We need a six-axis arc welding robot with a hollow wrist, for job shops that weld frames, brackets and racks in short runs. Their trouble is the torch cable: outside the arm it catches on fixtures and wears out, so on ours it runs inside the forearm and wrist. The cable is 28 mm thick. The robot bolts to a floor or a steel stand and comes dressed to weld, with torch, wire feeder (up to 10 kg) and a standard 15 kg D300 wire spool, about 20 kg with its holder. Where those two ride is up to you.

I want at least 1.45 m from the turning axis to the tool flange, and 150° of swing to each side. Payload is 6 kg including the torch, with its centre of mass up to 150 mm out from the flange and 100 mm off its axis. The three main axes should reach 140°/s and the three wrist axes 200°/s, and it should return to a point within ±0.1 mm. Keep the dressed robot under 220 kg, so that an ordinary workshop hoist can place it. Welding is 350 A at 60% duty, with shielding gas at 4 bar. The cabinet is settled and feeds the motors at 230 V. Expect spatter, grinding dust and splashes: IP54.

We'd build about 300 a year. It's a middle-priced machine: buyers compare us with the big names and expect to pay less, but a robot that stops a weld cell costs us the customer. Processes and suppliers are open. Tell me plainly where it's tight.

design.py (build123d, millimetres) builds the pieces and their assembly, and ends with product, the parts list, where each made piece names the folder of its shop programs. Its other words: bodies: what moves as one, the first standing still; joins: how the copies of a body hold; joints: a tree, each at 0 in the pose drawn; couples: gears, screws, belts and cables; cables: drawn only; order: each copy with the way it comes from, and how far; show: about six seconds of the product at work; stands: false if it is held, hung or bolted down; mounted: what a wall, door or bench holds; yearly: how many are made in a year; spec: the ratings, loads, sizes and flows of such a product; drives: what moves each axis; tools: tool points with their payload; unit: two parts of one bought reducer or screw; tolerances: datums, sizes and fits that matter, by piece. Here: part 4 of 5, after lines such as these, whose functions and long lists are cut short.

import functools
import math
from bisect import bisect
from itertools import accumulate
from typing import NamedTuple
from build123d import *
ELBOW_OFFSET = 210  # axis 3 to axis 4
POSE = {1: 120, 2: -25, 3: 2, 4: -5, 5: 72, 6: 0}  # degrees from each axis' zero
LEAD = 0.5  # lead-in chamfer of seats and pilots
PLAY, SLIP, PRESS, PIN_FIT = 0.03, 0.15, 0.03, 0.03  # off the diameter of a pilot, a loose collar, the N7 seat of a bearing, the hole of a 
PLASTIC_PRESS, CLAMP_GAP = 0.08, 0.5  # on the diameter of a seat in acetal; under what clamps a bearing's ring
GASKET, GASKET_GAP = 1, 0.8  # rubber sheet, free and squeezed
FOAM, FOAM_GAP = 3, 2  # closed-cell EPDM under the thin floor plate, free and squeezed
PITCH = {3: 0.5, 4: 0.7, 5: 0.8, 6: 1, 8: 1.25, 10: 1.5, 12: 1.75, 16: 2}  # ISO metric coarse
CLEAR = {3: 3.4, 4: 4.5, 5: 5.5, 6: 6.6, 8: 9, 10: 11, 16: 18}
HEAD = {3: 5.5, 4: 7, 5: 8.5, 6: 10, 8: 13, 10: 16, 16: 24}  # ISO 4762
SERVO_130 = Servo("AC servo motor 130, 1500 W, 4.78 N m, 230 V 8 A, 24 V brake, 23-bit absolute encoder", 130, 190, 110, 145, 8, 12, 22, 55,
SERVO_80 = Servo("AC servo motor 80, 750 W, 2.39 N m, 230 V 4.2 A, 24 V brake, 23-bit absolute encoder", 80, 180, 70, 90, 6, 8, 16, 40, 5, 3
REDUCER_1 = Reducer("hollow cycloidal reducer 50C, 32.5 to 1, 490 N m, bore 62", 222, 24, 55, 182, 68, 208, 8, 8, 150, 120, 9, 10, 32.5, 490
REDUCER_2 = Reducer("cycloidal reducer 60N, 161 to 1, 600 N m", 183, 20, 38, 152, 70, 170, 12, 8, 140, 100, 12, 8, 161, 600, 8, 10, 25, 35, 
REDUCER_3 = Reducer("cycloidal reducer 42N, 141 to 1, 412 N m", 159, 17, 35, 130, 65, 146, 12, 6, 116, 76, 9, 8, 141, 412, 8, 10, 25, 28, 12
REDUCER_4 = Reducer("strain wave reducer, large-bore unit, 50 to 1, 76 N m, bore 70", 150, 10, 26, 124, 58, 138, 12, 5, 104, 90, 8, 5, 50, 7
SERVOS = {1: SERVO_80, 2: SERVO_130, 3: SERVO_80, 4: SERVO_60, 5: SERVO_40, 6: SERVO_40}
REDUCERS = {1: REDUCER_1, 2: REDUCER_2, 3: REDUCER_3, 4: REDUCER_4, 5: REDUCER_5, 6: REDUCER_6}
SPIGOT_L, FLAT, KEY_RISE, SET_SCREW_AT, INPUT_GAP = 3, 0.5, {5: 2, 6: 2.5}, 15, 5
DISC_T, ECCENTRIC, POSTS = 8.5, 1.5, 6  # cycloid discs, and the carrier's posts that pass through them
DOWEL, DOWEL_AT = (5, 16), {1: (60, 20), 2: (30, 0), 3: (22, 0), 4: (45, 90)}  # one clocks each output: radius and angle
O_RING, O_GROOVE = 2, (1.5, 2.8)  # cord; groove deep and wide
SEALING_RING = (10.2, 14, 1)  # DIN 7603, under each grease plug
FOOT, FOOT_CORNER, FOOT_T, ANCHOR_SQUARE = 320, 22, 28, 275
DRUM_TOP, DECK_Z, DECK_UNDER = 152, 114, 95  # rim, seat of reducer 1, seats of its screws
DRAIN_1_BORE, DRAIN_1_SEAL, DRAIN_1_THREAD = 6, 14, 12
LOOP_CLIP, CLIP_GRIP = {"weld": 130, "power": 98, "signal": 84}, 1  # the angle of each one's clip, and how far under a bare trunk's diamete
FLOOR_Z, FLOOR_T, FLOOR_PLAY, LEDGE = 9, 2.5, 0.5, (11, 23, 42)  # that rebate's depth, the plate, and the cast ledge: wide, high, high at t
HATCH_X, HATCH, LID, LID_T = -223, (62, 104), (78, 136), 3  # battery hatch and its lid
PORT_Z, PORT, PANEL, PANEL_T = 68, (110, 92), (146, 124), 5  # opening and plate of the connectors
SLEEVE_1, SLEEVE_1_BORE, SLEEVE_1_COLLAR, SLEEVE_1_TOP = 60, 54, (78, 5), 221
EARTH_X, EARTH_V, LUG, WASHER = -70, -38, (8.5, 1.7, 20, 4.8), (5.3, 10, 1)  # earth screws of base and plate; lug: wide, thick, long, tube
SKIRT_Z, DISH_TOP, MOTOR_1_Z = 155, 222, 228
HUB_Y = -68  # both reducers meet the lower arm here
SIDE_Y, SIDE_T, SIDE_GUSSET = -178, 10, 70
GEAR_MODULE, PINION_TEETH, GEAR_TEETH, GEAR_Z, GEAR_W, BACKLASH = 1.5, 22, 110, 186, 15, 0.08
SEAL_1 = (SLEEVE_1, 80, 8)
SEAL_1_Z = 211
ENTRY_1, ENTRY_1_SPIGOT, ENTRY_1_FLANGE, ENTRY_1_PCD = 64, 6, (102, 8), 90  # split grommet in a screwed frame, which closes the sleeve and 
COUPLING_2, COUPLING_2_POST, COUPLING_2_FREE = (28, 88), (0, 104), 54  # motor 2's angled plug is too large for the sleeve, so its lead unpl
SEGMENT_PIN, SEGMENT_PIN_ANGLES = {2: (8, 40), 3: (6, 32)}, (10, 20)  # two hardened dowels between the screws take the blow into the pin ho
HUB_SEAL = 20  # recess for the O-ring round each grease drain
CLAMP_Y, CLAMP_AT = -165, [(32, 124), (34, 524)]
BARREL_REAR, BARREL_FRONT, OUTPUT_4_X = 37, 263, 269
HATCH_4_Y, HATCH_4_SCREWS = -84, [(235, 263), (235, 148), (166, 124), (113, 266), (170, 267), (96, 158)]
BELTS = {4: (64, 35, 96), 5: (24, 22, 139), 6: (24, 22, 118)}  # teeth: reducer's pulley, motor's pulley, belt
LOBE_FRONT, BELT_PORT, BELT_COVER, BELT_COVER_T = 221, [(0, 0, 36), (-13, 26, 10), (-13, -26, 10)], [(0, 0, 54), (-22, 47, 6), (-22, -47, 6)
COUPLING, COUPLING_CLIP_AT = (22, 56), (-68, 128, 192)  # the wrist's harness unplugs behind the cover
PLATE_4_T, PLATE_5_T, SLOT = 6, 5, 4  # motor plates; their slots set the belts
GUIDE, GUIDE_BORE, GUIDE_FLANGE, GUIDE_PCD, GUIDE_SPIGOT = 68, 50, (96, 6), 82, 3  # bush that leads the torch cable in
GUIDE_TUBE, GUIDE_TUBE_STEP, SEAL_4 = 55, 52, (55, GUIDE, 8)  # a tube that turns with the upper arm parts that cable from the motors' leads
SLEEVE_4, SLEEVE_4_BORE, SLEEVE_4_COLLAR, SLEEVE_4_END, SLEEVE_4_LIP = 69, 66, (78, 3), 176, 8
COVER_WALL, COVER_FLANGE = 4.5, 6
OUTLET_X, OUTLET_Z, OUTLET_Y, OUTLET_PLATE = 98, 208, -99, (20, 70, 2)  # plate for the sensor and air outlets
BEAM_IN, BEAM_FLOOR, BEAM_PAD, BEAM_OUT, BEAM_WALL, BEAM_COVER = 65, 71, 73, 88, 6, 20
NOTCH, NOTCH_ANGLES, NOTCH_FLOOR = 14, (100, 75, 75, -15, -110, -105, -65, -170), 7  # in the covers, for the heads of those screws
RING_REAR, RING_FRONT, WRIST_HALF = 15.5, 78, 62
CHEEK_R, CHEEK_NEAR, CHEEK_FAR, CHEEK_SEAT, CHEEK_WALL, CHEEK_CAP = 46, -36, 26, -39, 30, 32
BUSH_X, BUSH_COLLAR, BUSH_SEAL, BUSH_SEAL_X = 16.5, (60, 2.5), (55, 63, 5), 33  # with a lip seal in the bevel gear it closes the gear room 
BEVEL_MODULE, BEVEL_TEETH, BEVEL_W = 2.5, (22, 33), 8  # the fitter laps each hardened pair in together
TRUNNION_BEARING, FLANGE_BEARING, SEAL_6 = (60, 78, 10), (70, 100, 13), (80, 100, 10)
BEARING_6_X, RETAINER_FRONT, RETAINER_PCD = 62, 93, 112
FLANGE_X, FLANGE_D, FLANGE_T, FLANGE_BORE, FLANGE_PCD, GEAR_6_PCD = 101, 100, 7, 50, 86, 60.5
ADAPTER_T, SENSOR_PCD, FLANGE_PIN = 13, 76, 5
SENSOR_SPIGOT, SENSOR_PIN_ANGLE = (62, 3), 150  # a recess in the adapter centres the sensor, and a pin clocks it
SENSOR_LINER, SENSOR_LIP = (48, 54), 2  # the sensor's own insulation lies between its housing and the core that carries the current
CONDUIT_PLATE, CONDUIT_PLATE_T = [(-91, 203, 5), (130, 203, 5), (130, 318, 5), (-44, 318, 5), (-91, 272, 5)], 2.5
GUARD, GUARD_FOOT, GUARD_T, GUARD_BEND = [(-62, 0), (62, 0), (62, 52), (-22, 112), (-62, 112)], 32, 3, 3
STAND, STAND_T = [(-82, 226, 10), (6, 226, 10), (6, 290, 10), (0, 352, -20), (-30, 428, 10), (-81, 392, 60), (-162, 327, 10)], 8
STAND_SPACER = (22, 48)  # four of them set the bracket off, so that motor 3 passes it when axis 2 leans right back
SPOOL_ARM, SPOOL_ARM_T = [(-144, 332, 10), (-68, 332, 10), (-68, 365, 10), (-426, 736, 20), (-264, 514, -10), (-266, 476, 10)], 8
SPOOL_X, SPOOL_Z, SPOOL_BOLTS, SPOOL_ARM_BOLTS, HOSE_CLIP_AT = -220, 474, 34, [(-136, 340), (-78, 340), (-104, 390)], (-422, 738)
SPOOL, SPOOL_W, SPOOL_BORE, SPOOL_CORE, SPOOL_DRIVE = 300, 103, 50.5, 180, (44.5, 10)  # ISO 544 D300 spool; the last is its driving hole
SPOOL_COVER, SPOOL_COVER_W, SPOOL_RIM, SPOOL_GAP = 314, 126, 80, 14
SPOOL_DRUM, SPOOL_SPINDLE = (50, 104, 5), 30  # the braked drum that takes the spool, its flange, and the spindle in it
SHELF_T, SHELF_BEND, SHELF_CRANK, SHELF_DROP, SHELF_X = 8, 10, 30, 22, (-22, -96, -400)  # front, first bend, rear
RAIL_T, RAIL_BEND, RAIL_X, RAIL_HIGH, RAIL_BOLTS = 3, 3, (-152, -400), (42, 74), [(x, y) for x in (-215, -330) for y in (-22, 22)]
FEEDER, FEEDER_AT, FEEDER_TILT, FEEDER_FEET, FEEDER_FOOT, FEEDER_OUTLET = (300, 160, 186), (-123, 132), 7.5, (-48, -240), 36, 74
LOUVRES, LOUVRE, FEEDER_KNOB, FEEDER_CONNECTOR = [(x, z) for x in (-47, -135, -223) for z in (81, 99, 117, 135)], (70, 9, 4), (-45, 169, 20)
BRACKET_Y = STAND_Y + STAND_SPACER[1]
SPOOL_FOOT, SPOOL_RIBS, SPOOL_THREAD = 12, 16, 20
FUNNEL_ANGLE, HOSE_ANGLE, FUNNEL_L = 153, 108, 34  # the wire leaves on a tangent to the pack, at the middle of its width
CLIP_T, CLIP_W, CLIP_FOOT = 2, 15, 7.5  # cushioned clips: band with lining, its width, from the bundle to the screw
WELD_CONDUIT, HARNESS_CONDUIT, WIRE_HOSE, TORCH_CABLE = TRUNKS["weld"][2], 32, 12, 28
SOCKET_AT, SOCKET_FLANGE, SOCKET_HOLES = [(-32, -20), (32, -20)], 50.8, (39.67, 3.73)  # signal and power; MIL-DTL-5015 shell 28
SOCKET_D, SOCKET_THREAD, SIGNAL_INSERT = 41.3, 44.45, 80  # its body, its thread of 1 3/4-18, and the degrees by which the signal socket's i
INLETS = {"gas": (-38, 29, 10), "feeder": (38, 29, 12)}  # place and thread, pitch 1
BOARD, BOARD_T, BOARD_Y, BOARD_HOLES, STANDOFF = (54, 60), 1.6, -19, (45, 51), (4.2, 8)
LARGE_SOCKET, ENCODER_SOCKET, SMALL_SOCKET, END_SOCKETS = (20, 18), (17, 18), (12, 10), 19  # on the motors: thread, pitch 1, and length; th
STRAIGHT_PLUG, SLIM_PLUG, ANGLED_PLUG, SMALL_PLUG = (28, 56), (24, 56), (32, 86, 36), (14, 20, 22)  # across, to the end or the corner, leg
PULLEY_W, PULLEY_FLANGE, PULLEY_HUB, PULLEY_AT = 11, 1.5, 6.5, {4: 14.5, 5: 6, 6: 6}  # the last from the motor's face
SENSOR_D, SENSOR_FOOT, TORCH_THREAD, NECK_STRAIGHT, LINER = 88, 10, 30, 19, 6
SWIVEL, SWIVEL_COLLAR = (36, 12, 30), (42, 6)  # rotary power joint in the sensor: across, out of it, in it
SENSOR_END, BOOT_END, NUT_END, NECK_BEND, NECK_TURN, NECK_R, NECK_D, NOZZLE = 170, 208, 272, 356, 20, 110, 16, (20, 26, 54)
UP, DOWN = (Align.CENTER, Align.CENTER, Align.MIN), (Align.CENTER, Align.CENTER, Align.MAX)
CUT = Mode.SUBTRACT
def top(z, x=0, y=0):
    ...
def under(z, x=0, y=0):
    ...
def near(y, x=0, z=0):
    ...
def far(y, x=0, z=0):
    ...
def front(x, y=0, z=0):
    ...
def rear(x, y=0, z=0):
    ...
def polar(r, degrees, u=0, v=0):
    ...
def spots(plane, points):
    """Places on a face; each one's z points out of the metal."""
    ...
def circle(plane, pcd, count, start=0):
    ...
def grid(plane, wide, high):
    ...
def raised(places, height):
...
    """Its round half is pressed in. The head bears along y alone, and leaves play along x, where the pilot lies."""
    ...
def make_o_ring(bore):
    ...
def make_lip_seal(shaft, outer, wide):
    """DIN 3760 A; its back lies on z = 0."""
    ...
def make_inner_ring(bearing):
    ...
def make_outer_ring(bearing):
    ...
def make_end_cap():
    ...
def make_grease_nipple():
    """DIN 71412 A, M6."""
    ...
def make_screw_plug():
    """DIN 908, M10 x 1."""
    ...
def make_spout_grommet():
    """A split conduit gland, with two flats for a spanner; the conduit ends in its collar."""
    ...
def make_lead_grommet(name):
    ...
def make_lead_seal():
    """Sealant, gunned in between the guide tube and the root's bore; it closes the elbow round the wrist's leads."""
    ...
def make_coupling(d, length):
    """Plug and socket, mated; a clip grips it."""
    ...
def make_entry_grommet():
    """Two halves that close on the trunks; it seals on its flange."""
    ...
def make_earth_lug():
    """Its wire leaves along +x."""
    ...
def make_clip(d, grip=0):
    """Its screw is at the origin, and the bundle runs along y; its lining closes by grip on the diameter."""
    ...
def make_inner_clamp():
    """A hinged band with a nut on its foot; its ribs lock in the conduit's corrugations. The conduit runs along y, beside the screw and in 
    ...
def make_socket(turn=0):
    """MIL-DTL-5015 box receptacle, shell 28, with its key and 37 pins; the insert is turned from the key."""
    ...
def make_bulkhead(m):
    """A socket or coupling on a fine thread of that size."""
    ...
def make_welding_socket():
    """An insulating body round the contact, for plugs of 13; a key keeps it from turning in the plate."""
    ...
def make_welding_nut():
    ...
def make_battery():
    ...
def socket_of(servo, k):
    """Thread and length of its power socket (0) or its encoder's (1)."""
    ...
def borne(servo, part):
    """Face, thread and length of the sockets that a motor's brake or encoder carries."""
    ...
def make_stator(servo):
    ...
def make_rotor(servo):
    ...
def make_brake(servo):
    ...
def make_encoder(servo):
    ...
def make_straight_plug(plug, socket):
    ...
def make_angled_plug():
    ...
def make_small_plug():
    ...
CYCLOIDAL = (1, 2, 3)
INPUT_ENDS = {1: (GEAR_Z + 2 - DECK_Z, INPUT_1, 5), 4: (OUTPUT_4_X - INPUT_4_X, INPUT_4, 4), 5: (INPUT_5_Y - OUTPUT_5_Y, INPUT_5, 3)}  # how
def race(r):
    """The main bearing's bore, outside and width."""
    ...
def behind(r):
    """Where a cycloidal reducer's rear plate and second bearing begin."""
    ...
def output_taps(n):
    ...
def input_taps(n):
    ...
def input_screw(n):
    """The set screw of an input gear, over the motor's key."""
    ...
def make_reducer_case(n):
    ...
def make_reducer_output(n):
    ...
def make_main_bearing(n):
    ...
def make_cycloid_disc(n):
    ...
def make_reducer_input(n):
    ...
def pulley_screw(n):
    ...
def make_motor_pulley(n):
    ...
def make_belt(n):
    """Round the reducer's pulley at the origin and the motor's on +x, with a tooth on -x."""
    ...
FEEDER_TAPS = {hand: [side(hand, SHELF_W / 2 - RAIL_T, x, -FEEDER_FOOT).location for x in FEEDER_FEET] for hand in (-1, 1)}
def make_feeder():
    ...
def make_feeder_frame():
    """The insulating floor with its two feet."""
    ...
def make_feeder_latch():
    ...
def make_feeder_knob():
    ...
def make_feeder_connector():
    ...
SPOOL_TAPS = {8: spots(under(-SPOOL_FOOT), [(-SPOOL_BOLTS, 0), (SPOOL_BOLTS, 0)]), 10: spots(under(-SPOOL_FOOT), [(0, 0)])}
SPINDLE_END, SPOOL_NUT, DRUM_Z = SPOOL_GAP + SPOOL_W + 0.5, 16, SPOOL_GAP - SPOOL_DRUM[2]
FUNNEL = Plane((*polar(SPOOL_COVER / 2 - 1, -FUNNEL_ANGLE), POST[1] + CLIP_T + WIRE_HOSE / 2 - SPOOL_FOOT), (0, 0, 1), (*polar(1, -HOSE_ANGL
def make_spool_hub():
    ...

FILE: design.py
def make_spool_drum():
    """It drags on the hub, and its pin stands in the spool's driving hole."""
    r, flange, bore, end = SPOOL_DRUM[0] / 2, SPOOL_DRUM[1] / 2, SPOOL_SPINDLE / 2 + 0.1, SPOOL_GAP + SPOOL_W
    with BuildPart() as drum:
        add(turned([(bore, DRUM_Z), (flange, DRUM_Z), (flange, SPOOL_GAP), (r, SPOOL_GAP), (r, end - 2), (r - 2, end), (bore, end)]))
        add(top(SPOOL_GAP, SPOOL_DRIVE[0]) * make_dowel(SPOOL_DRIVE[1] - 0.5, 12))
    return drum.part


def make_spool_cover():
    r, rim_at = SPOOL_COVER / 2, SPOOL_RIM
    with BuildPart() as funnel:
        add(turned([(0, -14), (11, -14), (11, 10), (8, FUNNEL_L), (0, FUNNEL_L)], FUNNEL))
        Cylinder(r - 1, rim_at, align=UP, mode=CUT)
    with BuildPart() as cover:
        add(turned([(SPOOL_BOLTS + 10, 0), (r, 0, 6), (r, rim_at - 4), (r + 3, rim_at - 4), (r + 3, rim_at), (r - 2, rim_at), (r - 2, 2, 4), (SPOOL_BOLTS + 10, 2)]))
        add(funnel.part)
        add(turned([(0, -16), (9, -16), (9, 0, 20), (2, FUNNEL_L - 8, 20), (2, FUNNEL_L), (0, FUNNEL_L)], FUNNEL), mode=CUT)
        with Locations(Rot(0, 0, -100) * Pos(r - 1, 0, rim_at)):
            Box(12, 30, 24, align=(Align.MIN, Align.CENTER, Align.MAX))  # lug of the catch
    return cover.part


def make_spool_lid():
    r, rim_at, end = SPOOL_COVER / 2, SPOOL_RIM, SPOOL_COVER_W
    return round_piece([(r - 2, rim_at), (r + 3, rim_at), (r + 3, rim_at + 4), (r, rim_at + 4), (r, end, 6), (SPOOL_THREAD / 2 + 0.5, end), (SPOOL_THREAD / 2 + 0.5, SPINDLE_END),
                        (SPOOL_BOLTS, SPINDLE_END), (SPOOL_BOLTS, end - 2), (r - 2, end - 2, 4)])


def make_spool_nut():
    with BuildPart() as nut:
        Cylinder(30, SPOOL_NUT, align=UP)
        drill(circle(top(SPOOL_NUT), 70, 8), 18, SPOOL_NUT)
        drill([top(SPOOL_NUT)], SPOOL_THREAD, SPOOL_NUT)
    return nut.part


def make_spool():
    """ISO 544 D300."""
    core, r, hub = SPOOL_CORE / 2, SPOOL / 2, SPOOL_BORE / 2 + 5
    with BuildPart() as spool:
        add(turned([(core - 4, 0), (r, 0), (r, 5), (core, 5), (core, SPOOL_W - 5), (r, SPOOL_W - 5), (r, SPOOL_W), (core - 4, SPOOL_W)]))
        add(ring(SPOOL_BORE, 2 * hub, 0, SPOOL_W))
        with PolarLocations((core + hub) / 2 - 2, SPOOL_RIBS):
            Box(core - hub, 3, SPOOL_W, align=UP)
        with Locations((SPOOL_DRIVE[0], 0)):
            Cylinder(SPOOL_DRIVE[1] / 2 + 2, SPOOL_W, align=UP)
            Cylinder(SPOOL_DRIVE[1] / 2, SPOOL_W, align=UP, mode=CUT)
    return spool.part


def make_welding_wire():
    return round_piece([(SPOOL_CORE / 2, 5), (SPOOL / 2 - 22, 5), (SPOOL / 2 - 22, SPOOL_W - 5), (SPOOL_CORE / 2, SPOOL_W - 5)])


# Sensor and torch lie along x, in the flange's coordinates.
SENSOR_X = FLANGE_X + ADAPTER_T
SENSOR_HOLES = within(rear(SENSOR_X).location, SENSOR_SCREWS, SENSOR_FOOT)
NECK_END = Plane((NECK_BEND + NECK_R * math.sin(math.radians(NECK_TURN)), 0, NECK_R * (math.cos(math.radians(NECK_TURN)) - 1)), (0, 1, 0), (polar(1, NECK_TURN)[0], 0, -polar(1, NECK_TURN)[1])).offset(NECK_STRAIGHT)


def swivel_outside(play=0):
    """From the sensor's back into it."""
    r, collar, (start, end) = SWIVEL[0] / 2 + play, SWIVEL_COLLAR[0] / 2 + play, (SENSOR_X + 10 - play, SENSOR_X + 10 + SWIVEL_COLLAR[1] + play)
    return [(r, start), (collar, start), (collar, end), (r, end), (r, SENSOR_X + SWIVEL[2] + play), (LINER / 2, SENSOR_X + SWIVEL[2] + play)]


def make_sensor_swivel():
    """The torch cable ends in it and holds it still while axis 6 turns."""
    r, socket, back = SWIVEL[0] / 2, TORCH_CABLE / 2 + 0.5, SENSOR_X - SWIVEL[1]
    return round_piece([(LINER / 2, SENSOR_X), (socket, SENSOR_X), (socket, back), (r - 1, back), (r, back + 1), *swivel_outside()])


def make_sensor_body():
    """The housing, with the spigot and the pin hole that locate it on the adapter."""
    r, bore, spigot, back = SENSOR_D / 2, SENSOR_LINER[1] / 2, (SENSOR_SPIGOT[0] - PLAY) / 2, SENSOR_X - SENSOR_SPIGOT[1] + CLAMP_GAP
    with BuildPart() as sensor:
        add(turned([(bore, back), (spigot - LEAD, back), (spigot, back + LEAD), (spigot, SENSOR_X), (r, SENSOR_X), (r, SENSOR_X + 20), (r - 1, SENSOR_X + 21), (r - 1, SENSOR_END, 3),
                    (bore, SENSOR_END)], front(0)))
        spot_face(SENSOR_HOLES, HEAD[5] + 1, SENSOR_END - SENSOR_X)
        drill(SENSOR_HOLES, CLEAR[5], SENSOR_FOOT)
        drill([rear(SENSOR_X).location * SENSOR_DOWEL[0] * FLIP], DOWEL[0], DOWEL[1] / 2 + 1)
    return sensor.part


def make_sensor_liner():
    (bore, outer), lip, back = (d / 2 for d in SENSOR_LINER), SWIVEL[0] / 2 + 0.5, SENSOR_X - SENSOR_LIP
    return round_piece([(lip, back), (outer, back), (outer, SENSOR_END), (bore, SENSOR_END), (bore, SENSOR_X), (lip, SENSOR_X)])


def make_sensor_core():
    """It leads the current from the swivel to the torch."""
    r, nose, room = SENSOR_LINER[0] / 2, TORCH_THREAD / 2, swivel_outside(PLAY)
    return round_piece([(room[0][0], SENSOR_X), (r, SENSOR_X), (r, SENSOR_END), (nose, SENSOR_END), (nose, BOOT_END + 16), (LINER / 2, BOOT_END + 16), *room[::-1]])


def make_sensor_boot():
    r, nose = SENSOR_D / 2 - 4, TORCH_THREAD / 2
    with BuildPart() as boot:
        add(turned([(nose, SENSOR_END), (r, SENSOR_END), (r, SENSOR_END + 14, 3), (r - 7, SENSOR_END + 18), (r - 9, BOOT_END - 8, 3), (r - 16, BOOT_END), (nose, BOOT_END)], front(0)))
        spot_face(SENSOR_HOLES, HEAD[5] + 1, BOOT_END - SENSOR_X)
    return boot.part


def make_torch_nut():
    nose = TORCH_THREAD / 2
    with BuildPart() as nut:
        add(turned([(nose, BOOT_END), (nose + 7, BOOT_END), (nose + 7, BOOT_END + 22), (nose + 6, BOOT_END + 23), (nose + 1, NUT_END - 8), (nose + 1, NUT_END, 2), (NECK_D / 2, NUT_END),
                    (NECK_D / 2, BOOT_END + 18), (nose, BOOT_END + 18)], front(0)))
    return nut.part


def make_torch_neck():
    with BuildPart() as tube:
        with BuildLine():
            Line((BOOT_END + 18, 0, 0), (NECK_BEND, 0, 0))
            bend = TangentArc((NECK_BEND, 0, 0), NECK_END.offset(-NECK_STRAIGHT).origin, tangent=(1, 0, 0))
            Line(bend @ 1, NECK_END.origin)
        with BuildSketch(front(BOOT_END + 18)):
            Circle(NECK_D / 2)
            Circle(LINER / 2, mode=CUT)
        sweep()
    return tube.part


def make_torch_insulator():
    return make_tube(LINER, NOZZLE[0] - 1, NOZZLE[1])


def make_gas_nozzle():
    r, length = NOZZLE[0] / 2, NOZZLE[2]
    return round_piece([(r - 2, 0), (r + 0.5, 0), (r + 0.5, length - 14), (r - 0.5, length), (r - 2, length)])


def make_contact_tip():
    return round_piece([(0.6, 0), (6, 0), (6, 20), (4, 22), (4, NOZZLE[2] - 8), (2.5, NOZZLE[2] - 2), (0.6, NOZZLE[2] - 2)])


# ---- screws: thread, length, the body that they move with, and the places of their heads
# Those of the reducers and stops are class 12.9 and the others 8.8; where they go into or bear on aluminium, which is aged to T6, they are tightened as 8.8.
# Those that bear on plastic, or squeeze a gasket or a clip, are only nipped up. All are set with medium thread locker, which also seals the threads that go through a wall.
def motor_screws(n):
    return within(AT_MOTOR[n], circle(under(-SERVOS[n].flange), SERVOS[n].pcd, 4, 45))


def case_screws(n):
    return [place for k, place in enumerate(raised(CASE_HOLES[n], REDUCERS[n].thick)) if k not in SEGMENT_SPAN.get(n, ())]


SCREWS = {
    "Anchor bolt": (16, FOOT_T, "base", within(AT_BASE, ANCHORS)),
    "Loop clip screw": (6, 12, "base", raised(AT_LOOP_CLIPS.values(), CLIP_T)),
    "Base hub screw": (10, 35, "base", OUTPUT_HOLES[1]),
    "Floor screw": (4, 12, "base", within(AT_BASE, FLOOR_SCREWS, FOAM_GAP + FLOOR_T)),
    "Lid screw": (5, 12, "base", within(AT_BASE, LID_SCREWS, GASKET_GAP + LID_T)),
    "Panel screw": (5, 16, "base", within(AT_BASE, PANEL_SCREWS, GASKET_GAP + PANEL_T)),
    "Base earth screw": (5, 12, "base", raised(AT_EARTHS[:1], LUG[1] + WASHER[2])),
    "Plate earth screw": (5, 8, "base", raised(AT_EARTHS[1:], LUG[1] + WASHER[2])),
    "Socket screw": (3, 8, "base", within(AT_PANEL, spots(top(PANEL_T + 3), SOCKET_SCREW_AT))),
    "Board screw": (3, 6, "base", within(AT_BOARD, grid(top(BOARD_T), *BOARD_HOLES))),
    "Battery screw": (3, 6, "base", within(AT_LID, spots(top(LID_T), BATTERY_AT))),
    "Reducer 1 screw": (8, 40, "turret", case_screws(1)),
    "Centre gear screw": (5, 20, "centre gear", INPUT_HOLES[1]),
    "Motor 1 screw": (6, 20, "turret", motor_screws(1)),
    "Reducer 2 screw": (8, 35, "turret", case_screws(2)),
    "Shoulder stop screw": (8, 65, "turret", SEGMENT_SCREWS[2]),
    "Motor 2 screw": (8, 25, "turret", motor_screws(2)),
    "Guard screw": (6, 12, "turret", raised(GUARD_SCREWS, GUARD_T)),
    "Conduit plate screw": (6, 12, "turret", raised(CONDUIT_PLATE_SCREWS, CONDUIT_PLATE_T)),
    "Plate clip screw": (6, 14, "turret", raised(AT_PLATE_CLIPS, CLIP_T)),
    "Post screw": (6, 80, "turret", raised([AT_POST_CLIP, AT_COUPLING_2_CLIP], CLIP_T)),
    "Entry screw": (5, 16, "turret", raised(ENTRY_1_SCREWS, ENTRY_1_FLANGE[1])),
    "Stand screw": (10, 70, "turret", raised(STAND_SCREWS, STAND_SPACER[1] + STAND_T)),
    "Spool arm screw": (8, 16, "turret", spots(near(BRACKET_Y - SPOOL_ARM_T), SPOOL_ARM_BOLTS)),
    "Spool hub screw": (8, 25, "turret", within(AT_SPOOL, SPOOL_TAPS[8], SPOOL_ARM_T)),
    "Spindle screw": (10, 30, "turret", within(AT_SPOOL, SPOOL_TAPS[10], SPOOL_ARM_T)),
    "Hose clip screw": (6, 80, "turret", raised([AT_HOSE_CLIP], CLIP_T)),
    "Shoulder hub screw": (8, 35, "lower arm", OUTPUT_HOLES[2]),
    "Elbow hub screw": (8, 35, "lower arm", OUTPUT_HOLES[3]),
    "Arm clip screw": (6, 35, "lower arm", raised(AT_ARM_CLIPS, CLIP_T)),
    "Reducer 3 screw": (6, 30, "elbow", case_screws(3)),
    "Elbow stop screw": (6, 60, "elbow", SEGMENT_SCREWS[3]),
    "Motor 3 screw": (6, 20, "elbow", motor_screws(3)),
    "Reducer 4 screw": (5, 20, "elbow", case_screws(4)),
    "Roll pulley screw": (4, 20, "input 4", INPUT_HOLES[4]),
    "Motor 4 screw": (5, 12, "elbow", motor_screws(4)),
    "Plate 4 screw": (5, 16, "elbow", within(AT_ELBOW, LOBE_SCREWS, PLATE_4_T)),
    "Guide screw": (4, 14, "elbow", within(AT_ELBOW, GUIDE_SCREWS, GUIDE_FLANGE[1])),
    "Belt cover screw": (4, 10, "elbow", within(AT_ELBOW, BELT_COVER_SCREWS, GASKET_GAP + BELT_COVER_T)),
    "Coupling clip screw": (6, 10, "elbow", raised([AT_COUPLING_CLIP], CLIP_T)),
    "Elbow cover screw": (4, 14, "elbow", within(AT_ELBOW, ELBOW_COVER_SCREWS, GASKET_GAP + COVER_FLANGE - 1)),
    "Outlet plate screw": (4, 10, "elbow", within(AT_ELBOW, OUTLET_SCREWS, OUTLET_PLATE[2])),
    "Shelf screw": (6, 20, "elbow", within(AT_ELBOW, SHELF_SCREWS, SHELF_T)),
    "Rail screw": (6, 10, "elbow", within(AT_ELBOW, spots(top(RAIL_Z + RAIL_T), RAIL_BOLTS))),
    "Near feeder screw": (6, 16, "elbow", within(AT_FEEDER, FEEDER_TAPS[-1], RAIL_T)),
    "Far feeder screw": (6, 16, "elbow", within(AT_FEEDER, FEEDER_TAPS[1], RAIL_T)),
    "Root screw": (5, 25, "upper arm", OUTPUT_HOLES[4]),
    **{f"Reducer {n} screw": (4, 16, "upper arm", case_screws(n)) for n in HANDS},
    **{f"Pulley {n} screw": (3, 16, f"input {n}", INPUT_HOLES[n]) for n in HANDS},
    **{f"Motor {n} screw": (4, 10, "upper arm", motor_screws(n)) for n in HANDS},
    **{f"Plate {n} screw": (4, 12, "upper arm", within(AT_UPPER, WRIST_PLATE_SCREWS[n], PLATE_5_T)) for n in HANDS},
    "Near cover screw": (4, 16, "upper arm", within(AT_UPPER, BEAM_COVER_SCREWS[-1], GASKET_GAP + NOTCH_FLOOR)),
    "Far cover screw": (4, 16, "upper arm", within(AT_UPPER, BEAM_COVER_SCREWS[1], GASKET_GAP + NOTCH_FLOOR)),
    "Cheek screw": (5, 16, "wrist", OUTPUT_HOLES[5]),
    "Bevel pinion screw": (5, 16, "bevel pinion", OUTPUT_HOLES[6]),
    "Retainer screw": (4, 20, "wrist", within(AT_RETAINER, RETAINER_HOLES)),
    "Bevel gear screw": (4, 45, "flange", within(AT_TOOL_FLANGE, FLANGE_GEAR_SCREWS)),
    "Adapter screw": (5, 12, "flange", within(AT_ADAPTER, ADAPTER_HOLES)),
    "Sensor screw": (5, 20, "flange", within(AT_FLANGE, SENSOR_HOLES)),
}


def screws(name):
    m, length, _, places = SCREWS[name]
    return [place * make_cap_screw(m, length) for place in places]


def bearing_places(n):
    r = REDUCERS[n]
    return [AT_CASE[n] * Pos(0, 0, -back) for back in ((r.front, behind(r) + race(r)[2]) if n in CYCLOIDAL else (r.front,))]


def disc_places(n):
    return [AT_OUTPUT[n] * Pos(0, 0, -REDUCERS[n].front - 1 - k * (DISC_T + 1)) * Rot(0, 0, 180 * k) for k in (0, 1)]


def pilot_ring(n):
    return AT_CASE[n] * Pos(0, 0, -REDUCERS[n].seat - 7)


def face_ring(n):
    return AT_MOTOR[n] * Pos(0, 0, O_RING / 2 - O_GROOVE[0])


AT_MOTOR_PULLEY = {n: AT_ROTOR[n] * Pos(0, 0, z) for n, z in PULLEY_AT.items()}
AT_KEY_SCREWS = within(AT_PINION, PINION_SCREW) + [AT_INPUT[n] * input_screw(n)[0] for n in (2, 3)]
AT_TRUNNION = on(AT_WRIST, far(WRIST_HALF - TRUNNION_BEARING[2]))
AT_FLANGE_BEARING = on(AT_WRIST, front(BEARING_6_X))
AT_MARKS = [on(link, MARKS[name]) for name, link in (("arm", AT_ARM), ("elbow", AT_ELBOW), ("upper", AT_UPPER), ("wrist", AT_WRIST), ("nose", AT_UPPER))]
AT_NIPPLES = NIPPLE_1 + NIPPLE_2 + within(AT_ELBOW, NIPPLE_3)
AT_NOZZLE = on(AT_FLANGE, NECK_END.offset(NOZZLE[1]))

if __name__ == "__main__":
    stator, rotor, brake, encoder = ({servo.frame: make(servo) for servo in set(SERVOS.values())} for make in (make_stator, make_rotor, make_brake, make_encoder))
    main_bearing, cycloid_disc = {n: make_main_bearing(n) for n in REDUCERS}, {n: make_cycloid_disc(n) for n in CYCLOIDAL}
    short_set_screw, long_set_screw, dowel, clip = make_set_screw(4, 4), make_set_screw(4, 6), make_dowel(*DOWEL), make_clip(WELD_CONDUIT)
    outlet, standoff, nipple, drain_plug = make_bulkhead(10), make_tube(3, *STANDOFF), make_grease_nipple(), make_screw_plug()
    straight_plug, encoder_plug, small_plug = make_straight_plug(STRAIGHT_PLUG, LARGE_SOCKET), make_straight_plug(SLIM_PLUG, ENCODER_SOCKET), make_small_plug()
    buffer, base_buffer, harness_post = {2: make_shoulder_buffer(), 3: make_elbow_buffer()}, make_base_buffer(), make_harness_post()
    inner_clamp, dish_plug, stop_dowel = make_inner_clamp(), make_set_screw(8, 8), {n: make_dowel(*size) for n, size in SEGMENT_PIN.items()}
    diamond_pin = make_diamond_pin(*DOWEL)
    motor_ring, zero_mark, beam_gasket = make_o_ring(SERVO_80.spigot + O_RING), make_zero_mark(), make_beam_gasket()
    stand_spacer, earth_lug, washer = make_stand_spacer(), make_earth_lug(), make_tube(*WASHER)
    hub_ring, sealing_ring, wrist_plug = make_o_ring(HUB_SEAL - 2 * O_RING), make_tube(*SEALING_RING), make_set_screw(6, 8)
    wrist_pulley, wrist_motor_pulley, wrist_motor_plate = make_wrist_pulley(), make_motor_pulley(5), make_wrist_motor_plate()
    assembly = Compound(children=[
        AT_BASE * make_base(),  # Base-1
        AT_TURRET * make_turret(),  # Turret-1
        AT_ARM * make_lower_arm(),  # Lower arm-1
        AT_ELBOW * make_elbow_housing(),  # Elbow housing-1
        AT_ELBOW * make_elbow_cover(),  # Elbow cover-1
        AT_UPPER * make_upper_arm(),  # Upper arm-1

        AT_UPPER * make_near_beam_cover(),  # Near beam cover-1
        AT_UPPER * make_far_beam_cover(),  # Far beam cover-1
        AT_WRIST * make_wrist_housing(),  # Wrist housing-1
        AT_GEAR * make_centre_gear(),  # Centre gear-1
        AT_PINION * make_pinion(),  # Pinion-1
        AT_BEVEL * make_bevel_pinion(),  # Bevel pinion-1
        on(AT_FLANGE, front(0)) * make_bevel_gear(),  # Bevel gear-1
        AT_PULLEY[4] * make_roll_pulley(),  # Roll pulley-1
        *[AT_PULLEY[n] * wrist_pulley for n in HANDS],  # Wrist pulley
        on(AT_BASE, top(DECK_Z - SLEEVE_1_COLLAR[1])) * make_base_sleeve(),  # Base sleeve-1
        on(AT_UPPER, rear(OUTPUT_4_X + SLEEVE_4_COLLAR[1])) * make_roll_sleeve(),  # Roll sleeve-1
        on(AT_UPPER, front(0)) * make_guide_tube(),  # Guide tube-1
        on(AT_ELBOW, front(BARREL_REAR - GUIDE_FLANGE[1], 0, ELBOW_OFFSET)) * make_cable_guide(),  # Cable guide-1
        on(AT_WRIST, front(0)) * make_wrist_bush(),  # Wrist bush-1
        on(AT_UPPER, WRIST_SEATS[6], 30) * make_bevel_shim(),  # Bevel shim-1
        on(AT_FLANGE, front(GEAR_6_BACK)) * make_gear_shim(),  # Gear shim-1
        AT_SEGMENT[2] * make_shoulder_stop(),  # Shoulder stop-1
        AT_SEGMENT[3] * make_elbow_stop(),  # Elbow stop-1
        *[place * base_buffer for place in AT_PADS],  # Base buffer
        *[place * buffer[2] for place in AT_BUFFERS[2]],  # Shoulder buffer
        *[place * buffer[3] for place in AT_BUFFERS[3]],  # Elbow buffer
        AT_TOOL_FLANGE * make_tool_flange(),  # Tool flange-1
        AT_RETAINER * make_bearing_retainer(),  # Bearing retainer-1
        AT_ADAPTER * make_torch_adapter(),  # Torch adapter-1
        AT_LID * make_battery_lid(),  # Battery lid-1
        AT_PANEL * make_connector_plate(),  # Connector plate-1
        AT_FLOOR * Pos(0, 0, FOAM_GAP) * make_base_floor(),  # Base floor-1
        AT_BOARD * make_battery_board(),  # Battery board-1
        near(SIDE_Y).location * make_conduit_plate(),  # Conduit plate-1
        GUARD_FACE.location * make_cable_guard(),  # Cable guard-1
        *[place * harness_post for place in (POST_SCREW[0], AT_HOSE_POST, COUPLING_2_SCREW[0])],  # Harness post
        *[place * stand_spacer for place in STAND_SCREWS],  # Stand spacer
        near(BRACKET_Y + STAND_T).location * make_spool_stand(),  # Spool stand-1
        near(BRACKET_Y).location * make_spool_arm(),  # Spool arm-1
        AT_PLATE[4] * make_roll_motor_plate(),  # Roll motor plate-1
        *[AT_PLATE[n] * wrist_motor_plate for n in HANDS],  # Wrist motor plate
        on(AT_ELBOW, OUTLET_FACE) * make_outlet_plate(),  # Outlet plate-1
        AT_BELT_COVER * make_belt_cover(),  # Belt cover-1
        on(AT_ELBOW, BELT_FACE) * make_belt_gasket(),  # Belt gasket-1
        AT_ELBOW * make_feeder_shelf(),  # Feeder shelf-1
        AT_ELBOW * make_feeder_rail(),  # Feeder rail-1
        on(AT_ELBOW, near(HATCH_4_Y)) * make_elbow_gasket(),  # Elbow gasket-1
        *[on(AT_UPPER, near(y)) * beam_gasket for y in (-BEAM_OUT, BEAM_OUT + GASKET)],  # Beam gasket
        on(AT_BASE, LID_FACE) * make_lid_gasket(),  # Lid gasket-1
        on(AT_BASE, PANEL_FACE) * make_panel_gasket(),  # Panel gasket-1
        AT_FLOOR * make_floor_gasket(),  # Floor gasket-1
        *[place * zero_mark for place in AT_MARKS],  # Zero mark
        # motors
        AT_MOTOR[2] * stator[130],  # Servo 130 stator-1
        AT_ROTOR[2] * rotor[130],  # Servo 130 rotor-1
        AT_MOTOR[2] * brake[130],  # Servo 130 brake-1
        AT_MOTOR[2] * encoder[130],  # Servo 130 encoder-1
        *[AT_MOTOR[n] * stator[80] for n in (1, 3)],  # Servo 80 stator
        *[AT_ROTOR[n] * rotor[80] for n in (1, 3)],  # Servo 80 rotor
        *[AT_MOTOR[n] * brake[80] for n in (1, 3)],  # Servo 80 brake
        *[AT_MOTOR[n] * encoder[80] for n in (1, 3)],  # Servo 80 encoder
        AT_MOTOR[4] * stator[60],  # Servo 60 stator-1
        AT_ROTOR[4] * rotor[60],  # Servo 60 rotor-1
        AT_MOTOR[4] * brake[60],  # Servo 60 brake-1
        AT_MOTOR[4] * encoder[60],  # Servo 60 encoder-1
        *[AT_MOTOR[n] * stator[40] for n in HANDS],  # Servo 40 stator
        *[AT_ROTOR[n] * rotor[40] for n in HANDS],  # Servo 40 rotor
        *[AT_MOTOR[n] * brake[40] for n in HANDS],  # Servo 40 brake
        *[AT_MOTOR[n] * encoder[40] for n in HANDS],  # Servo 40 encoder
        *[AT_PLUG[key] * straight_plug for key in PLUGS["Straight plug"]],  # Straight plug
        AT_PLUG[2, 0] * make_angled_plug(),  # Angled plug-1
        *[AT_PLUG[key] * small_plug for key in PLUGS["Small plug"]],  # Small plug
        *[AT_PLUG[key] * encoder_plug for key in PLUGS["Encoder plug"]],  # Encoder plug
        *[AT_PLUG[key] * small_plug for key in PLUGS["Small encoder plug"]],  # Small encoder plug
        face_ring(2) * make_o_ring(SERVO_130.spigot + O_RING),  # Servo 130 O-ring-1
        *[face_ring(n) * motor_ring for n in (1, 3)],  # Servo 80 O-ring
        # reducers
        AT_CASE[1] * make_reducer_case(1),  # Reducer 1 case-1
        AT_OUTPUT[1] * make_reducer_output(1),  # Reducer 1 output-1
        AT_INPUT[1] * make_reducer_input(1),  # Reducer 1 input-1
        *[place * main_bearing[1] for place in bearing_places(1)],  # Reducer 1 bearing
        *[place * cycloid_disc[1] for place in disc_places(1)],  # Reducer 1 disc
        pilot_ring(1) * make_o_ring(REDUCER_1.pilot - 2 * O_GROOVE[0]),  # Reducer 1 O-ring-1
        AT_CASE[2] * make_reducer_case(2),  # Reducer 2 case-1
        AT_OUTPUT[2] * make_reducer_output(2),  # Reducer 2 output-1
        AT_INPUT[2] * make_reducer_input(2),  # Reducer 2 input-1
        *[place * main_bearing[2] for place in bearing_places(2)],  # Reducer 2 bearing
        *[place * cycloid_disc[2] for place in disc_places(2)],  # Reducer 2 disc
        pilot_ring(2) * make_o_ring(REDUCER_2.pilot - 2 * O_GROOVE[0]),  # Reducer 2 O-ring-1
        AT_CASE[3] * make_reducer_case(3),  # Reducer 3 case-1
        AT_OUTPUT[3] * make_reducer_output(3),  # Reducer 3 output-1
        AT_INPUT[3] * make_reducer_input(3),  # Reducer 3 input-1
        *[place * main_bearing[3] for place in bearing_places(3)],  # Reducer 3 bearing
        *[place * cycloid_disc[3] for place in disc_places(3)],  # Reducer 3 disc
        pilot_ring(3) * make_o_ring(REDUCER_3.pilot - 2 * O_GROOVE[0]),  # Reducer 3 O-ring-1
        AT_CASE[4] * make_reducer_case(4),  # Reducer 4 case-1
        AT_OUTPUT[4] * make_reducer_output(4),  # Reducer 4 output-1
        AT_INPUT[4] * make_reducer_input(4),  # Reducer 4 input-1
        *[place * main_bearing[4] for place in bearing_places(4)],  # Reducer 4 bearing
        pilot_ring(4) * make_o_ring(REDUCER_4.pilot - 2 * O_GROOVE[0]),  # Reducer 4 O-ring-1
        AT_CASE[5] * make_reducer_case(5),  # Reducer 5 case-1
        AT_OUTPUT[5] * make_reducer_output(5),  # Reducer 5 output-1
        AT_INPUT[5] * make_reducer_input(5),  # Reducer 5 input-1
        *[place * main_bearing[5] for place in bearing_places(5)],  # Reducer 5 bearing
        AT_CASE[6] * make_reducer_case(5),  # Reducer 6 case-1
        AT_OUTPUT[6] * make_reducer_output(5),  # Reducer 6 output-1
        AT_INPUT[6] * make_reducer_input(5),  # Reducer 6 input-1
        *[place * main_bearing[6] for place in bearing_places(6)],  # Reducer 6 bearing
        # belts, bearings and seals
        AT_MOTOR_PULLEY[4] * make_motor_pulley(4),  # Roll motor pulley-1
        *[AT_MOTOR_PULLEY[n] * wrist_motor_pulley for n in HANDS],  # Wrist motor pulley
        AT_BELT[4] * Pos(0, 0, ROLL_PULLEY_L / 2) * make_belt(4),  # Belt 4-1
        AT_BELT[5] * Pos(0, 0, PULLEY_W / 2) * make_belt(5),  # Belt 5-1
        AT_BELT[6] * Pos(0, 0, PULLEY_W / 2) * make_belt(6),  # Belt 6-1
        *[place * short_set_screw for place in AT_KEY_SCREWS],  # Key set screw
        *[AT_MOTOR_PULLEY[n] * pulley_screw(n)[0] * Pos(0, 0, -FLAT) * long_set_screw for n in PULLEY_AT],  # Pulley set screw
        AT_TRUNNION * make_inner_ring(TRUNNION_BEARING),  # Trunnion inner ring-1
        AT_TRUNNION * make_outer_ring(TRUNNION_BEARING),  # Trunnion outer ring-1
        AT_FLANGE_BEARING * make_inner_ring(FLANGE_BEARING),  # Flange inner ring-1
        AT_FLANGE_BEARING * make_outer_ring(FLANGE_BEARING),  # Flange outer ring-1
        under(SEAL_1_Z + SEAL_1[2]).location * make_lip_seal(*SEAL_1),  # Sleeve seal-1
        AT_RETAINER * make_lip_seal(*SEAL_6),  # Flange seal-1
        top(DECK_Z - O_GROOVE[0] / 2).location * make_o_ring(SLEEVE_1_COLLAR[0] - 2 * O_RING),  # Sleeve O-ring-1
        *[on(AT_ARM, OUTPUT_FACES[n].offset(-O_GROOVE[0] / 2)) * hub_ring for n in HUBS],  # Hub O-ring
        on(AT_BASE, DRAIN_1_SEAT.offset(-O_GROOVE[0] / 2)) * make_o_ring(DRAIN_1_SEAL - 2 * O_RING),  # Drain O-ring-1
        on(AT_WRIST, RETAINER_RING.offset(O_GROOVE[0] / 2)) * make_o_ring(FLANGE_BEARING[1]),  # Retainer O-ring-1
        on(AT_FLANGE, rear(BUSH_SEAL_X)) * make_lip_seal(*BUSH_SEAL),  # Bush seal-1
        on(AT_ELBOW, GUIDE_FACE.offset(-GUIDE_SEAT)) * make_lip_seal(*SEAL_4),  # Guide seal-1
        on(AT_WRIST, near(CHEEK_WALL)) * make_end_cap(),  # End cap-1
        *[place * Pos(0, 0, -DOWEL[1] / 2) * Rot(0, 0, DOWEL_AT[n][1]) * diamond_pin for n, place in AT_DOWEL.items()],  # Hub dowel
        AT_TOOL_FLANGE * FLANGE_DOWEL[0] * Pos(0, 0, -FLANGE_T) * dowel,  # Flange pin-1
        AT_ADAPTER * SENSOR_DOWEL[0] * Pos(0, 0, -DOWEL[1] / 2) * Rot(0, 0, SENSOR_PIN_ANGLE) * diamond_pin,  # Sensor pin-1
        *[place * stop_dowel[2] for place in AT_SEGMENT_PINS[2]],  # Shoulder stop dowel
        *[place * stop_dowel[3] for place in AT_SEGMENT_PINS[3]],  # Elbow stop dowel
        # fittings
        *[place * nipple for place in AT_NIPPLES],  # Grease nipple
        *[place * sealing_ring for place in AT_GREASE_PLUGS],  # Sealing ring
        *[place * drain_plug for place in raised(AT_GREASE_PLUGS, SEALING_RING[2])],  # Drain plug
        *[place * wrist_plug for place in within(AT_WRIST, WRIST_PLUGS, -LEAD)],  # Wrist plug
        AT_BASE * DRAIN_1_MOUTH * Pos(0, 0, -1) * make_set_screw(DRAIN_1_THREAD, DRAIN_1_THREAD),  # Base plug-1
        *[place * dish_plug for place in TURRET_PLUGS],  # Dish plug
        *[place * dish_plug for place in within(AT_BASE, DECK_PLUGS)],  # Deck plug
        *[place * clip for place in AT_PLATE_CLIPS + AT_ARM_CLIPS + [AT_LOOP_CLIPS["weld"], AT_COUPLING_2_CLIP]],  # Conduit clip
        AT_HOSE_CLIP * make_clip(WIRE_HOSE),  # Hose clip-1
        AT_POST_CLIP * make_clip(HARNESS_CONDUIT),  # Harness clip-1
        AT_LOOP_CLIPS["power"] * make_clip(LOOP_D["power"], CLIP_GRIP),  # Power trunk clip-1
        AT_LOOP_CLIPS["signal"] * make_clip(LOOP_D["signal"], CLIP_GRIP),  # Signal trunk clip-1
        *[place * inner_clamp for place in AT_INNER_CLAMPS],  # Inner clamp
        AT_COUPLING_CLIP * make_clip(COUPLING[0]),  # Coupling clip-1
        AT_COUPLING * make_coupling(*COUPLING),  # Harness coupling-1
        AT_COUPLING_2 * make_coupling(*COUPLING_2),  # Shoulder coupling-1
        AT_GROMMETS[0] * make_lead_grommet("elbow"),  # Grommet-1
        AT_GROMMETS[1] * make_lead_grommet("bridge"),  # Bridge grommet-1
        on(AT_UPPER, front(OUTPUT_4_X + SLEEVE_4_COLLAR[1])) * make_lead_seal(),  # Lead seal-1
        on(AT_ELBOW, SPOUT_SEAT) * make_spout_grommet(),  # Spout grommet-1
        on(AT_TURRET, top(MOTOR_1_Z)) * make_entry_grommet(),  # Entry grommet-1
        *[place * earth_lug for place in AT_EARTHS],  # Earth lug
        *[place * washer for place in raised(AT_EARTHS, LUG[1])],  # Earth washer
        AT_PANEL * Pos(*SOCKET_AT[1], PANEL_T) * make_socket(),  # Base socket-1
        AT_PANEL * Pos(*SOCKET_AT[0], PANEL_T) * make_socket(SIGNAL_INSERT),  # Signal socket-1
        AT_WELD * make_welding_socket(),  # Welding socket-1
        on(AT_WELD, under(-PANEL_T)) * make_welding_nut(),  # Welding socket nut-1
        AT_INLET["gas"] * outlet,  # Gas coupling-1
        AT_INLET["feeder"] * make_bulkhead(INLETS["feeder"][2]),  # Feeder socket-1
        *[place * outlet for place in AT_OUTLETS],  # Sensor socket
        *[place * standoff for place in within(AT_LID, spots(under(LID_T), [(u, -v) for u, v in STANDOFF_AT]))],  # Standoff
        AT_BATTERY * make_battery(),  # Battery-1
        # welding equipment
        AT_FEEDER * make_feeder(),  # Feeder-1
        AT_FEEDER * make_feeder_frame(),  # Feeder frame-1
        AT_FEEDER * make_feeder_latch(),  # Feeder latch-1
        on(AT_FEEDER, front(0, *FEEDER_KNOB[:2])) * make_feeder_knob(),  # Feeder knob-1
        on(AT_FEEDER, front(0, 0, FEEDER_OUTLET)) * make_feeder_connector(),  # Feeder connector-1
        AT_SPOOL * make_spool_hub(),  # Spool hub-1
        AT_SPOOL * make_spool_drum(),  # Spool drum-1
        AT_SPOOL * make_spool_cover(),  # Spool cover-1
        AT_SPOOL * make_spool_lid(),  # Spool lid-1
        AT_SPOOL * Pos(0, 0, SPOOL_COVER_W) * make_spool_nut(),  # Spool nut-1
        AT_SPOOL * Pos(0, 0, SPOOL_GAP) * make_spool(),  # Spool-1
        AT_SPOOL * Pos(0, 0, SPOOL_GAP) * make_welding_wire(),  # Welding wire-1
        AT_FLANGE * make_sensor_body(),  # Sensor body-1
        on(AT_FLANGE, front(0)) * make_sensor_liner(),  # Sensor liner-1
        on(AT_FLANGE, front(0)) * make_sensor_core(),  # Sensor core-1
        on(AT_FLANGE, front(0)) * make_sensor_swivel(),  # Sensor swivel-1
        AT_FLANGE * make_sensor_boot(),  # Sensor boot-1
        AT_FLANGE * make_torch_nut(),  # Torch nut-1
        AT_FLANGE * make_torch_neck(),  # Torch neck-1
        on(AT_FLANGE, NECK_END) * make_torch_insulator(),  # Torch insulator-1
        AT_NOZZLE * make_gas_nozzle(),  # Gas nozzle-1
        AT_NOZZLE * make_contact_tip(),  # Contact tip-1
        # screws
        *screws("Anchor bolt"),  # Anchor bolt
        *screws("Loop clip screw"),  # Loop clip screw
        *screws("Base hub screw"),  # Base hub screw
        *screws("Floor screw"),  # Floor screw
        *screws("Lid screw"),  # Lid screw
        *screws("Panel screw"),  # Panel screw
        *screws("Base earth screw"),  # Base earth screw
        *screws("Plate earth screw"),  # Plate earth screw
        *screws("Socket screw"),  # Socket screw
        *screws("Board screw"),  # Board screw
        *screws("Battery screw"),  # Battery screw
        *screws("Reducer 1 screw"),  # Reducer 1 screw
        *screws("Centre gear screw"),  # Centre gear screw
        *screws("Motor 1 screw"),  # Motor 1 screw
        *screws("Reducer 2 screw"),  # Reducer 2 screw
        *screws("Shoulder stop screw"),  # Shoulder stop screw
        *screws("Motor 2 screw"),  # Motor 2 screw
        *screws("Guard screw"),  # Guard screw
        *screws("Conduit plate screw"),  # Conduit plate screw
        *screws("Plate clip screw"),  # Plate clip screw
        *screws("Post screw"),  # Post screw
        *screws("Entry screw"),  # Entry screw
        *screws("Stand screw"),  # Stand screw
        *screws("Spool arm screw"),  # Spool arm screw
        *screws("Spool hub screw"),  # Spool hub screw
        *screws("Spindle screw"),  # Spindle screw
        *screws("Hose clip screw"),  # Hose clip screw
        *screws("Shoulder hub screw"),  # Shoulder hub screw
        *screws("Elbow hub screw"),  # Elbow hub screw
        *screws("Arm clip screw"),  # Arm clip screw
        *screws("Reducer 3 screw"),  # Reducer 3 screw
        *screws("Elbow stop screw"),  # Elbow stop screw
        *screws("Motor 3 screw"),  # Motor 3 screw
        *screws("Reducer 4 screw"),  # Reducer 4 screw
        *screws("Roll pulley screw"),  # Roll pulley screw
        *screws("Motor 4 screw"),  # Motor 4 screw
        *screws("Plate 4 screw"),  # Plate 4 screw
        *screws("Guide screw"),  # Guide screw
        *screws("Belt cover screw"),  # Belt cover screw
        *screws("Coupling clip screw"),  # Coupling clip screw
        *screws("Elbow cover screw"),  # Elbow cover screw
        *screws("Outlet plate screw"),  # Outlet plate screw
        *screws("Shelf screw"),  # Shelf screw
        *screws("Rail screw"),  # Rail screw
        *screws("Near feeder screw"),  # Near feeder screw
        *screws("Far feeder screw"),  # Far feeder screw
        *screws("Root screw"),  # Root screw
        *screws("Reducer 5 screw"),  # Reducer 5 screw
        *screws("Reducer 6 screw"),  # Reducer 6 screw
        *screws("Pulley 5 screw"),  # Pulley 5 screw
        *screws("Pulley 6 screw"),  # Pulley 6 screw
        *screws("Motor 5 screw"),  # Motor 5 screw
        *screws("Motor 6 screw"),  # Motor 6 screw
        *screws("Plate 5 screw"),  # Plate 5 screw
        *screws("Plate 6 screw"),  # Plate 6 screw
        *screws("Near cover screw"),  # Near cover screw
        *screws("Far cover screw"),  # Far cover screw
        *screws("Cheek screw"),  # Cheek screw
        *screws("Bevel pinion screw"),  # Bevel pinion screw
        *screws("Retainer screw"),  # Retainer screw
        *screws("Bevel gear screw"),  # Bevel gear screw
        *screws("Adapter screw"),  # Adapter screw
        *screws("Sensor screw"),  # Sensor screw
    ])


# ---- the product
BLUE, BLACK, SILVER = "#3b7fd4 paint", "#1c1c1e paint", "zinc steel"
COPY = {1: 1, 2: 1, 3: 2, 4: 1, 5: 1, 6: 2}  # which motor of its size each axis has
LINKS = {1: ("base", "turret"), 2: ("turret", "lower arm"), 3: ("lower arm", "elbow"), 4: ("elbow", "upper arm"), 5: ("upper arm", "wrist"), 6: ("wrist", "flange")}

CARRIER = {1: "turret", 2: "turret", 3: "elbow", 4: "elbow", 5: "upper arm", 6: "upper arm"}  # of each motor and reducer case
AXES = {1: AT_TURRET, 2: on(AT_ARM, far(HUB_Y)), 3: on(AT_ELBOW, far(HUB_Y)), 4: on(AT_UPPER, front(OUTPUT_4_X)), 5: on(AT_WRIST, far(0)), 6: AT_FLANGE_BEARING}
SPEEDS = {1: 163, 2: 169, 3: 169, 4: 301, 5: 220, 6: 398}  # degrees a second
TORQUES = {1: 2.39, 2: 4.78, 3: 2.39, 4: 1.27, 5: 0.32, 6: 0.32}  # of the motors, N m
DRAG = {4: 1.2}  # N m that the large seals and bearings of a hollow input take at speed
STAGES = {1: GEAR_TEETH / PINION_TEETH, 2: 1, 3: 1, **{n: big / small for n, (big, small, _) in BELTS.items()}}
RATIOS = {n: r.ratio * STAGES[n] * (BEVEL_TEETH[1] / BEVEL_TEETH[0] if n == 6 else 1) for n, r in REDUCERS.items()}
EFFICIENCY, OVERLOAD = 0.8, 2  # at that overload every axis reaches its top speed within half a second, stretched out and loaded
RATED = {n: int(min((TORQUES[n] * STAGES[n] - DRAG.get(n, 0)) * r.ratio * EFFICIENCY, r.torque) * RATIOS[n] / (STAGES[n] * r.ratio)) for n, r in REDUCERS.items()}  # by motor or reducer, whichever is weaker


def xyz(place, x=0, y=0, z=0):
    return [round(c, 4) for c in (place * Pos(x, y, z)).position]


def way(place, x=0, y=0, z=1):
    return [round(c, 6) for c in ((place * Pos(x, y, z)).position - place.position).normalized()]


def each(name, count=0):
    return [f"{name}-{k + 1}" for k in range(count or len(SCREWS[name][3]))]


def one(*names):
    return [f"{name}-1" for name in names]


def motor(n, *parts):
    return [f"Servo {SERVOS[n].frame} {part}-{COPY[n]}" for part in parts or ("stator", "rotor", "brake", "encoder")]


def plugs(n):
    """An axis' power plug, then its encoder's."""
    return [f"{name}-{k}" for name, keys in PLUGS.items() for k, key in enumerate(keys, 1) if key[0] == n]


def case(n):
    return one(f"Reducer {n} case") + each(f"Reducer {n} bearing", 2 if n in CYCLOIDAL else 1)


def output(n):
    return one(f"Reducer {n} output") + (each(f"Reducer {n} disc", 2) if n in CYCLOIDAL else [])


def fixed(n):
    """What stands still of an axis' drive."""
    return case(n) + motor(n, "stator", "brake", "encoder") + plugs(n) + (one(f"Reducer {n} O-ring") if n < 5 else []) + (motor(n, "O-ring") if n < 4 else one(f"Belt {n}"))


def threads(places, d, depth, pitch=0, male=False):
    return [{"male": male, "d": d, "pitch": pitch or PITCH[d], "from": xyz(place), "to": xyz(place, z=-depth)} for place in places]


def made(material, finish, *names):
    return {name: {"folder": name.lower().replace(" ", "_"), "material": material, "finish": finish} for name in names}


def bought(name, material, finish, grams, tapped=(), **more):
    return {"bought": name, "material": material, "finish": finish, "grams": round(grams, 1), **({"threads": tapped} if tapped else {}), **more}


def servo_pieces(servo):
    pins = lambda part: [thread for face, d, length in borne(servo, part) for thread in threads([face.offset(length).location], d, length, 1, True)]
    parts = {"stator": (0.55, BLACK, []), "rotor": (0.2, "steel", []), "brake": (0.18, BLACK, pins("brake")), "encoder": (0.07, "black plastic", pins("encoder"))}
    return {f"Servo {servo.frame} {part}": bought(servo.name, "steel C45", finish, share * servo.grams, tapped) for part, (share, finish, tapped) in parts.items()}


def reducer_pieces(n):
    r, k = REDUCERS[n], min(n, 5)
    shares = {"case": 0.31, "output": 0.4, "input": 0.05, "bearing": 0.05, "disc": 0.07} if n in CYCLOIDAL else {"case": 0.48, "output": 0.22, "input": 0.22, "bearing": 0.08}
    tapped = {"output": threads(*output_taps(k)), "input": threads(*input_taps(k)) if k in INPUT_ENDS else threads(input_screw(k), 4, 3.7)}
    return {f"Reducer {n} {part}": bought(r.name, "bearing steel 100Cr6", "blackened steel" if part == "case" else "steel", share * r.grams, tapped.get(part)) for part, share in shares.items()}


def hinge(name, carrier, place, moves=None, **more):
    return {"name": name, "type": "hinge", "on": carrier, "moves": moves or name, "at": xyz(place), "axis": way(place), **more}


def put(place, travel, *copies, z=1):
    """They come along the z of that place, or against it."""
    return {"put": list(copies), "from": way(place, z=z), "travel": travel}


def screw_in(*names):
    return [put(SCREWS[name][3][0], SCREWS[name][1] + 2, *each(name)) for name in names]


def build(name, first, steps, place, travel, z=1):
    """A group that is built aside on its first pieces, and then put in."""
    return [{"group": name, "steps": [{"put": first}, *steps]}, put(place, travel, "@" + name, z=z)]


def plug_in(n):
    return [put(AT_SOCKETS[n][k], socket_of(SERVOS[n], k)[1] + 2, name) for k, name in enumerate(plugs(n))]


def fit_reducer(n):
    """Each is fitted from its output's side, with its O-ring and what its input carries."""
    steps = [put(AT_CASE[n], 40, f"Reducer {n} O-ring-1", z=-1)]
    if n == 1:
        steps += [put(AT_GEAR, 10, "Centre gear-1"), *screw_in("Centre gear screw")]
    if n == 4:
        steps += [put(AT_PULLEY[n], 10, "Roll pulley-1"), *screw_in("Roll pulley screw")]
    unit = case(n) + output(n) + ([] if n in (2, 3) else one(f"Reducer {n} input"))
    return build(f"reducer {n}", unit, steps, AT_CASE[n], 100) + screw_in(f"Reducer {n} screw")


def fit_stop(n, name):
    dowels = [put(AT_CASE[n], 25, *each(f"{name} stop dowel", 2), z=-1)]
    return build(f"stop {n}", one(f"{name} stop"), dowels, AT_CASE[n], 30) + screw_in(f"{name} stop screw")


def fit_inner_clamp(k):
    """It comes up from the arm's lower mouth, with the conduit."""
    moves = [(0, 2, 0), (0, 0, CLAMP_AT[0][1] - CLAMP_AT[k][1] - 16), (0, -22, -18), (0, 0, -30), (0, -70, 0)]
    return {"put": [f"Inner clamp-{k + 1}"], "path": [xyz(Rot(0, POSE[2], 0), *move) for move in moves]}


def fit_earth(k, screw):
    return [put(AT_EARTHS[k], 10, f"Earth lug-{k + 1}"), put(AT_EARTHS[k], 5, f"Earth washer-{k + 1}"), *screw_in(screw)]


def fit_grease_plug(k):
    return [put(AT_GREASE_PLUGS[k], 5, f"Sealing ring-{k + 1}"), put(AT_GREASE_PLUGS[k], 10, f"Drain plug-{k + 1}")]


def fit_large_motor(n):
    gear = "Pinion-1" if n == 1 else f"Reducer {n} input-1"
    steps = [put(AT_MOTOR[n], 10, *motor(n, "O-ring")), put(AT_MOTOR[n], 60, gear), put(AT_KEY_SCREWS[n - 1], 6, f"Key set screw-{n}")]
    return build(f"motor {n}", motor(n), steps, AT_MOTOR[n], 90, -1) + screw_in(f"Motor {n} screw") + plug_in(n) + [put(AT_NIPPLES[n - 1], 8, f"Grease nipple-{n}")]


def fit_small_motor(n):
    """On its plate, which is drawn back by a spring scale to tighten the belt."""
    kind, k = ("Roll", 1) if n == 4 else ("Wrist", COPY[n])
    steps = [put(AT_MOTOR[n], 40, f"{kind} motor plate-{k}"), *screw_in(f"Motor {n} screw"), put(AT_MOTOR[n], 30, f"{kind} motor pulley-{k}"),
             put(AT_MOTOR_PULLEY[n] * pulley_screw(n)[0], 8, f"Pulley set screw-{n - 3}"), *plug_in(n)]
    return build(f"motor {n}", motor(n), steps, AT_PLATE[n], 40 if n == 4 else 155) + [{"put": one(f"Belt {n}"), "in_place": "wound"}] + screw_in(f"Plate {n} screw")


def fit_wrist_reducer(n):
    steps = [put(AT_PULLEY[n], 10, f"Wrist pulley-{COPY[n]}"), *screw_in(f"Pulley {n} screw")]
    if n == 6:
        steps += [put(AT_OUTPUT[n], 10, "Bevel pinion-1"), *screw_in("Bevel pinion screw"), put(AT_OUTPUT[n], 45, "Bevel shim-1")]
    return build(f"reducer {n}", case(n) + output(n) + one(f"Reducer {n} input"), steps, AT_CASE[n], 65, -1) + screw_in(f"Reducer {n} screw")


FEEDER_UNIT = "robot wire feeder, four rolls, 24 V 80 W, 1 to 18 m/min, with gas valve"
HOLDER, WIRE = "spool holder for D300, drum of 50 with driving pin, drag brake and dust cover", "welding wire G3Si1 1.2, 15 kg on a D300 spool"
SENSOR, TORCH = "torch collision sensor, hollow, insulated housing, 24 V contact, with rotary power joint 350 A", "MAG robot torch neck 350 A, air-cooled"
WELD_UNIT = "welding cable panel socket 50-70, insulating body with its nut, 400 A"
TRUNNION_UNIT, FLANGE_UNIT = "sealed ball bearing 61812-2RS C3, 60 x 78 x 10", "crossed roller bearing 70 x 100 x 13, split outer ring, 27.7 kN"
DIAMOND_PIN = "hardened diamond locating pin, straight, shank 5 m6 x 8, head 4.97 x 8"
plug_nut = lambda socket, free: threads([top(socket[1]).location], socket[0], socket[1] - free, 1)
fine = lambda m: threads([Location()], m, 10, 1, True)
belt_name = "timing belt round-tooth 5 mm, 9 wide, endless, {} long, {} teeth"

PIECES = {
    **made("ductile iron", BLUE, "Base", "Turret", "Lower arm"),
    **made("aluminium A356", BLUE, "Elbow housing", "Elbow cover", "Upper arm", "Near beam cover", "Far beam cover", "Wrist housing"),
    **made("case-hardening steel 16MnCr5", "steel", "Centre gear", "Pinion", "Bevel pinion", "Bevel gear"),
    **made("aluminium 6061-T6", "aluminium", "Roll pulley", "Wrist pulley", "Outlet plate", "Zero mark", "Guide tube", "Harness post"),
    **made("aluminium 6061-T6", BLUE, "Bearing retainer"),
    **made("aluminium 6061-T6", "black aluminium", "Torch adapter"),
    **made("TPU", "black rubber", "Base buffer", "Shoulder buffer", "Elbow buffer"),  # polyurethane of 70 Shore D
    **made("steel C45", "steel", "Base sleeve", "Wrist bush"),
    **made("acetal (POM)", "white plastic", "Roll sleeve", "Cable guide"),
    **made("alloy steel 42CrMo4", "blackened steel", "Tool flange"),
    **made("steel DC01", BLACK, "Battery lid", "Conduit plate", "Feeder rail"),
    **made("steel DC01", BLUE, "Belt cover"),
    **made("steel DC01", "steel", "Bevel shim", "Gear shim"),
    **made("steel DC01", SILVER, "Base floor"),
    **made("mild steel S235", BLACK, "Connector plate"),
    **made("mild steel S235", "blackened steel", "Stand spacer"),
    **made("structural steel S355", BLACK, "Spool stand", "Spool arm", "Cable guard"),
    **made("structural steel S355", "blackened steel", "Shoulder stop", "Elbow stop"),
    **made("mild steel S235", SILVER, "Roll motor plate", "Wrist motor plate"),
    **made("structural steel S355", BLUE, "Feeder shelf"),
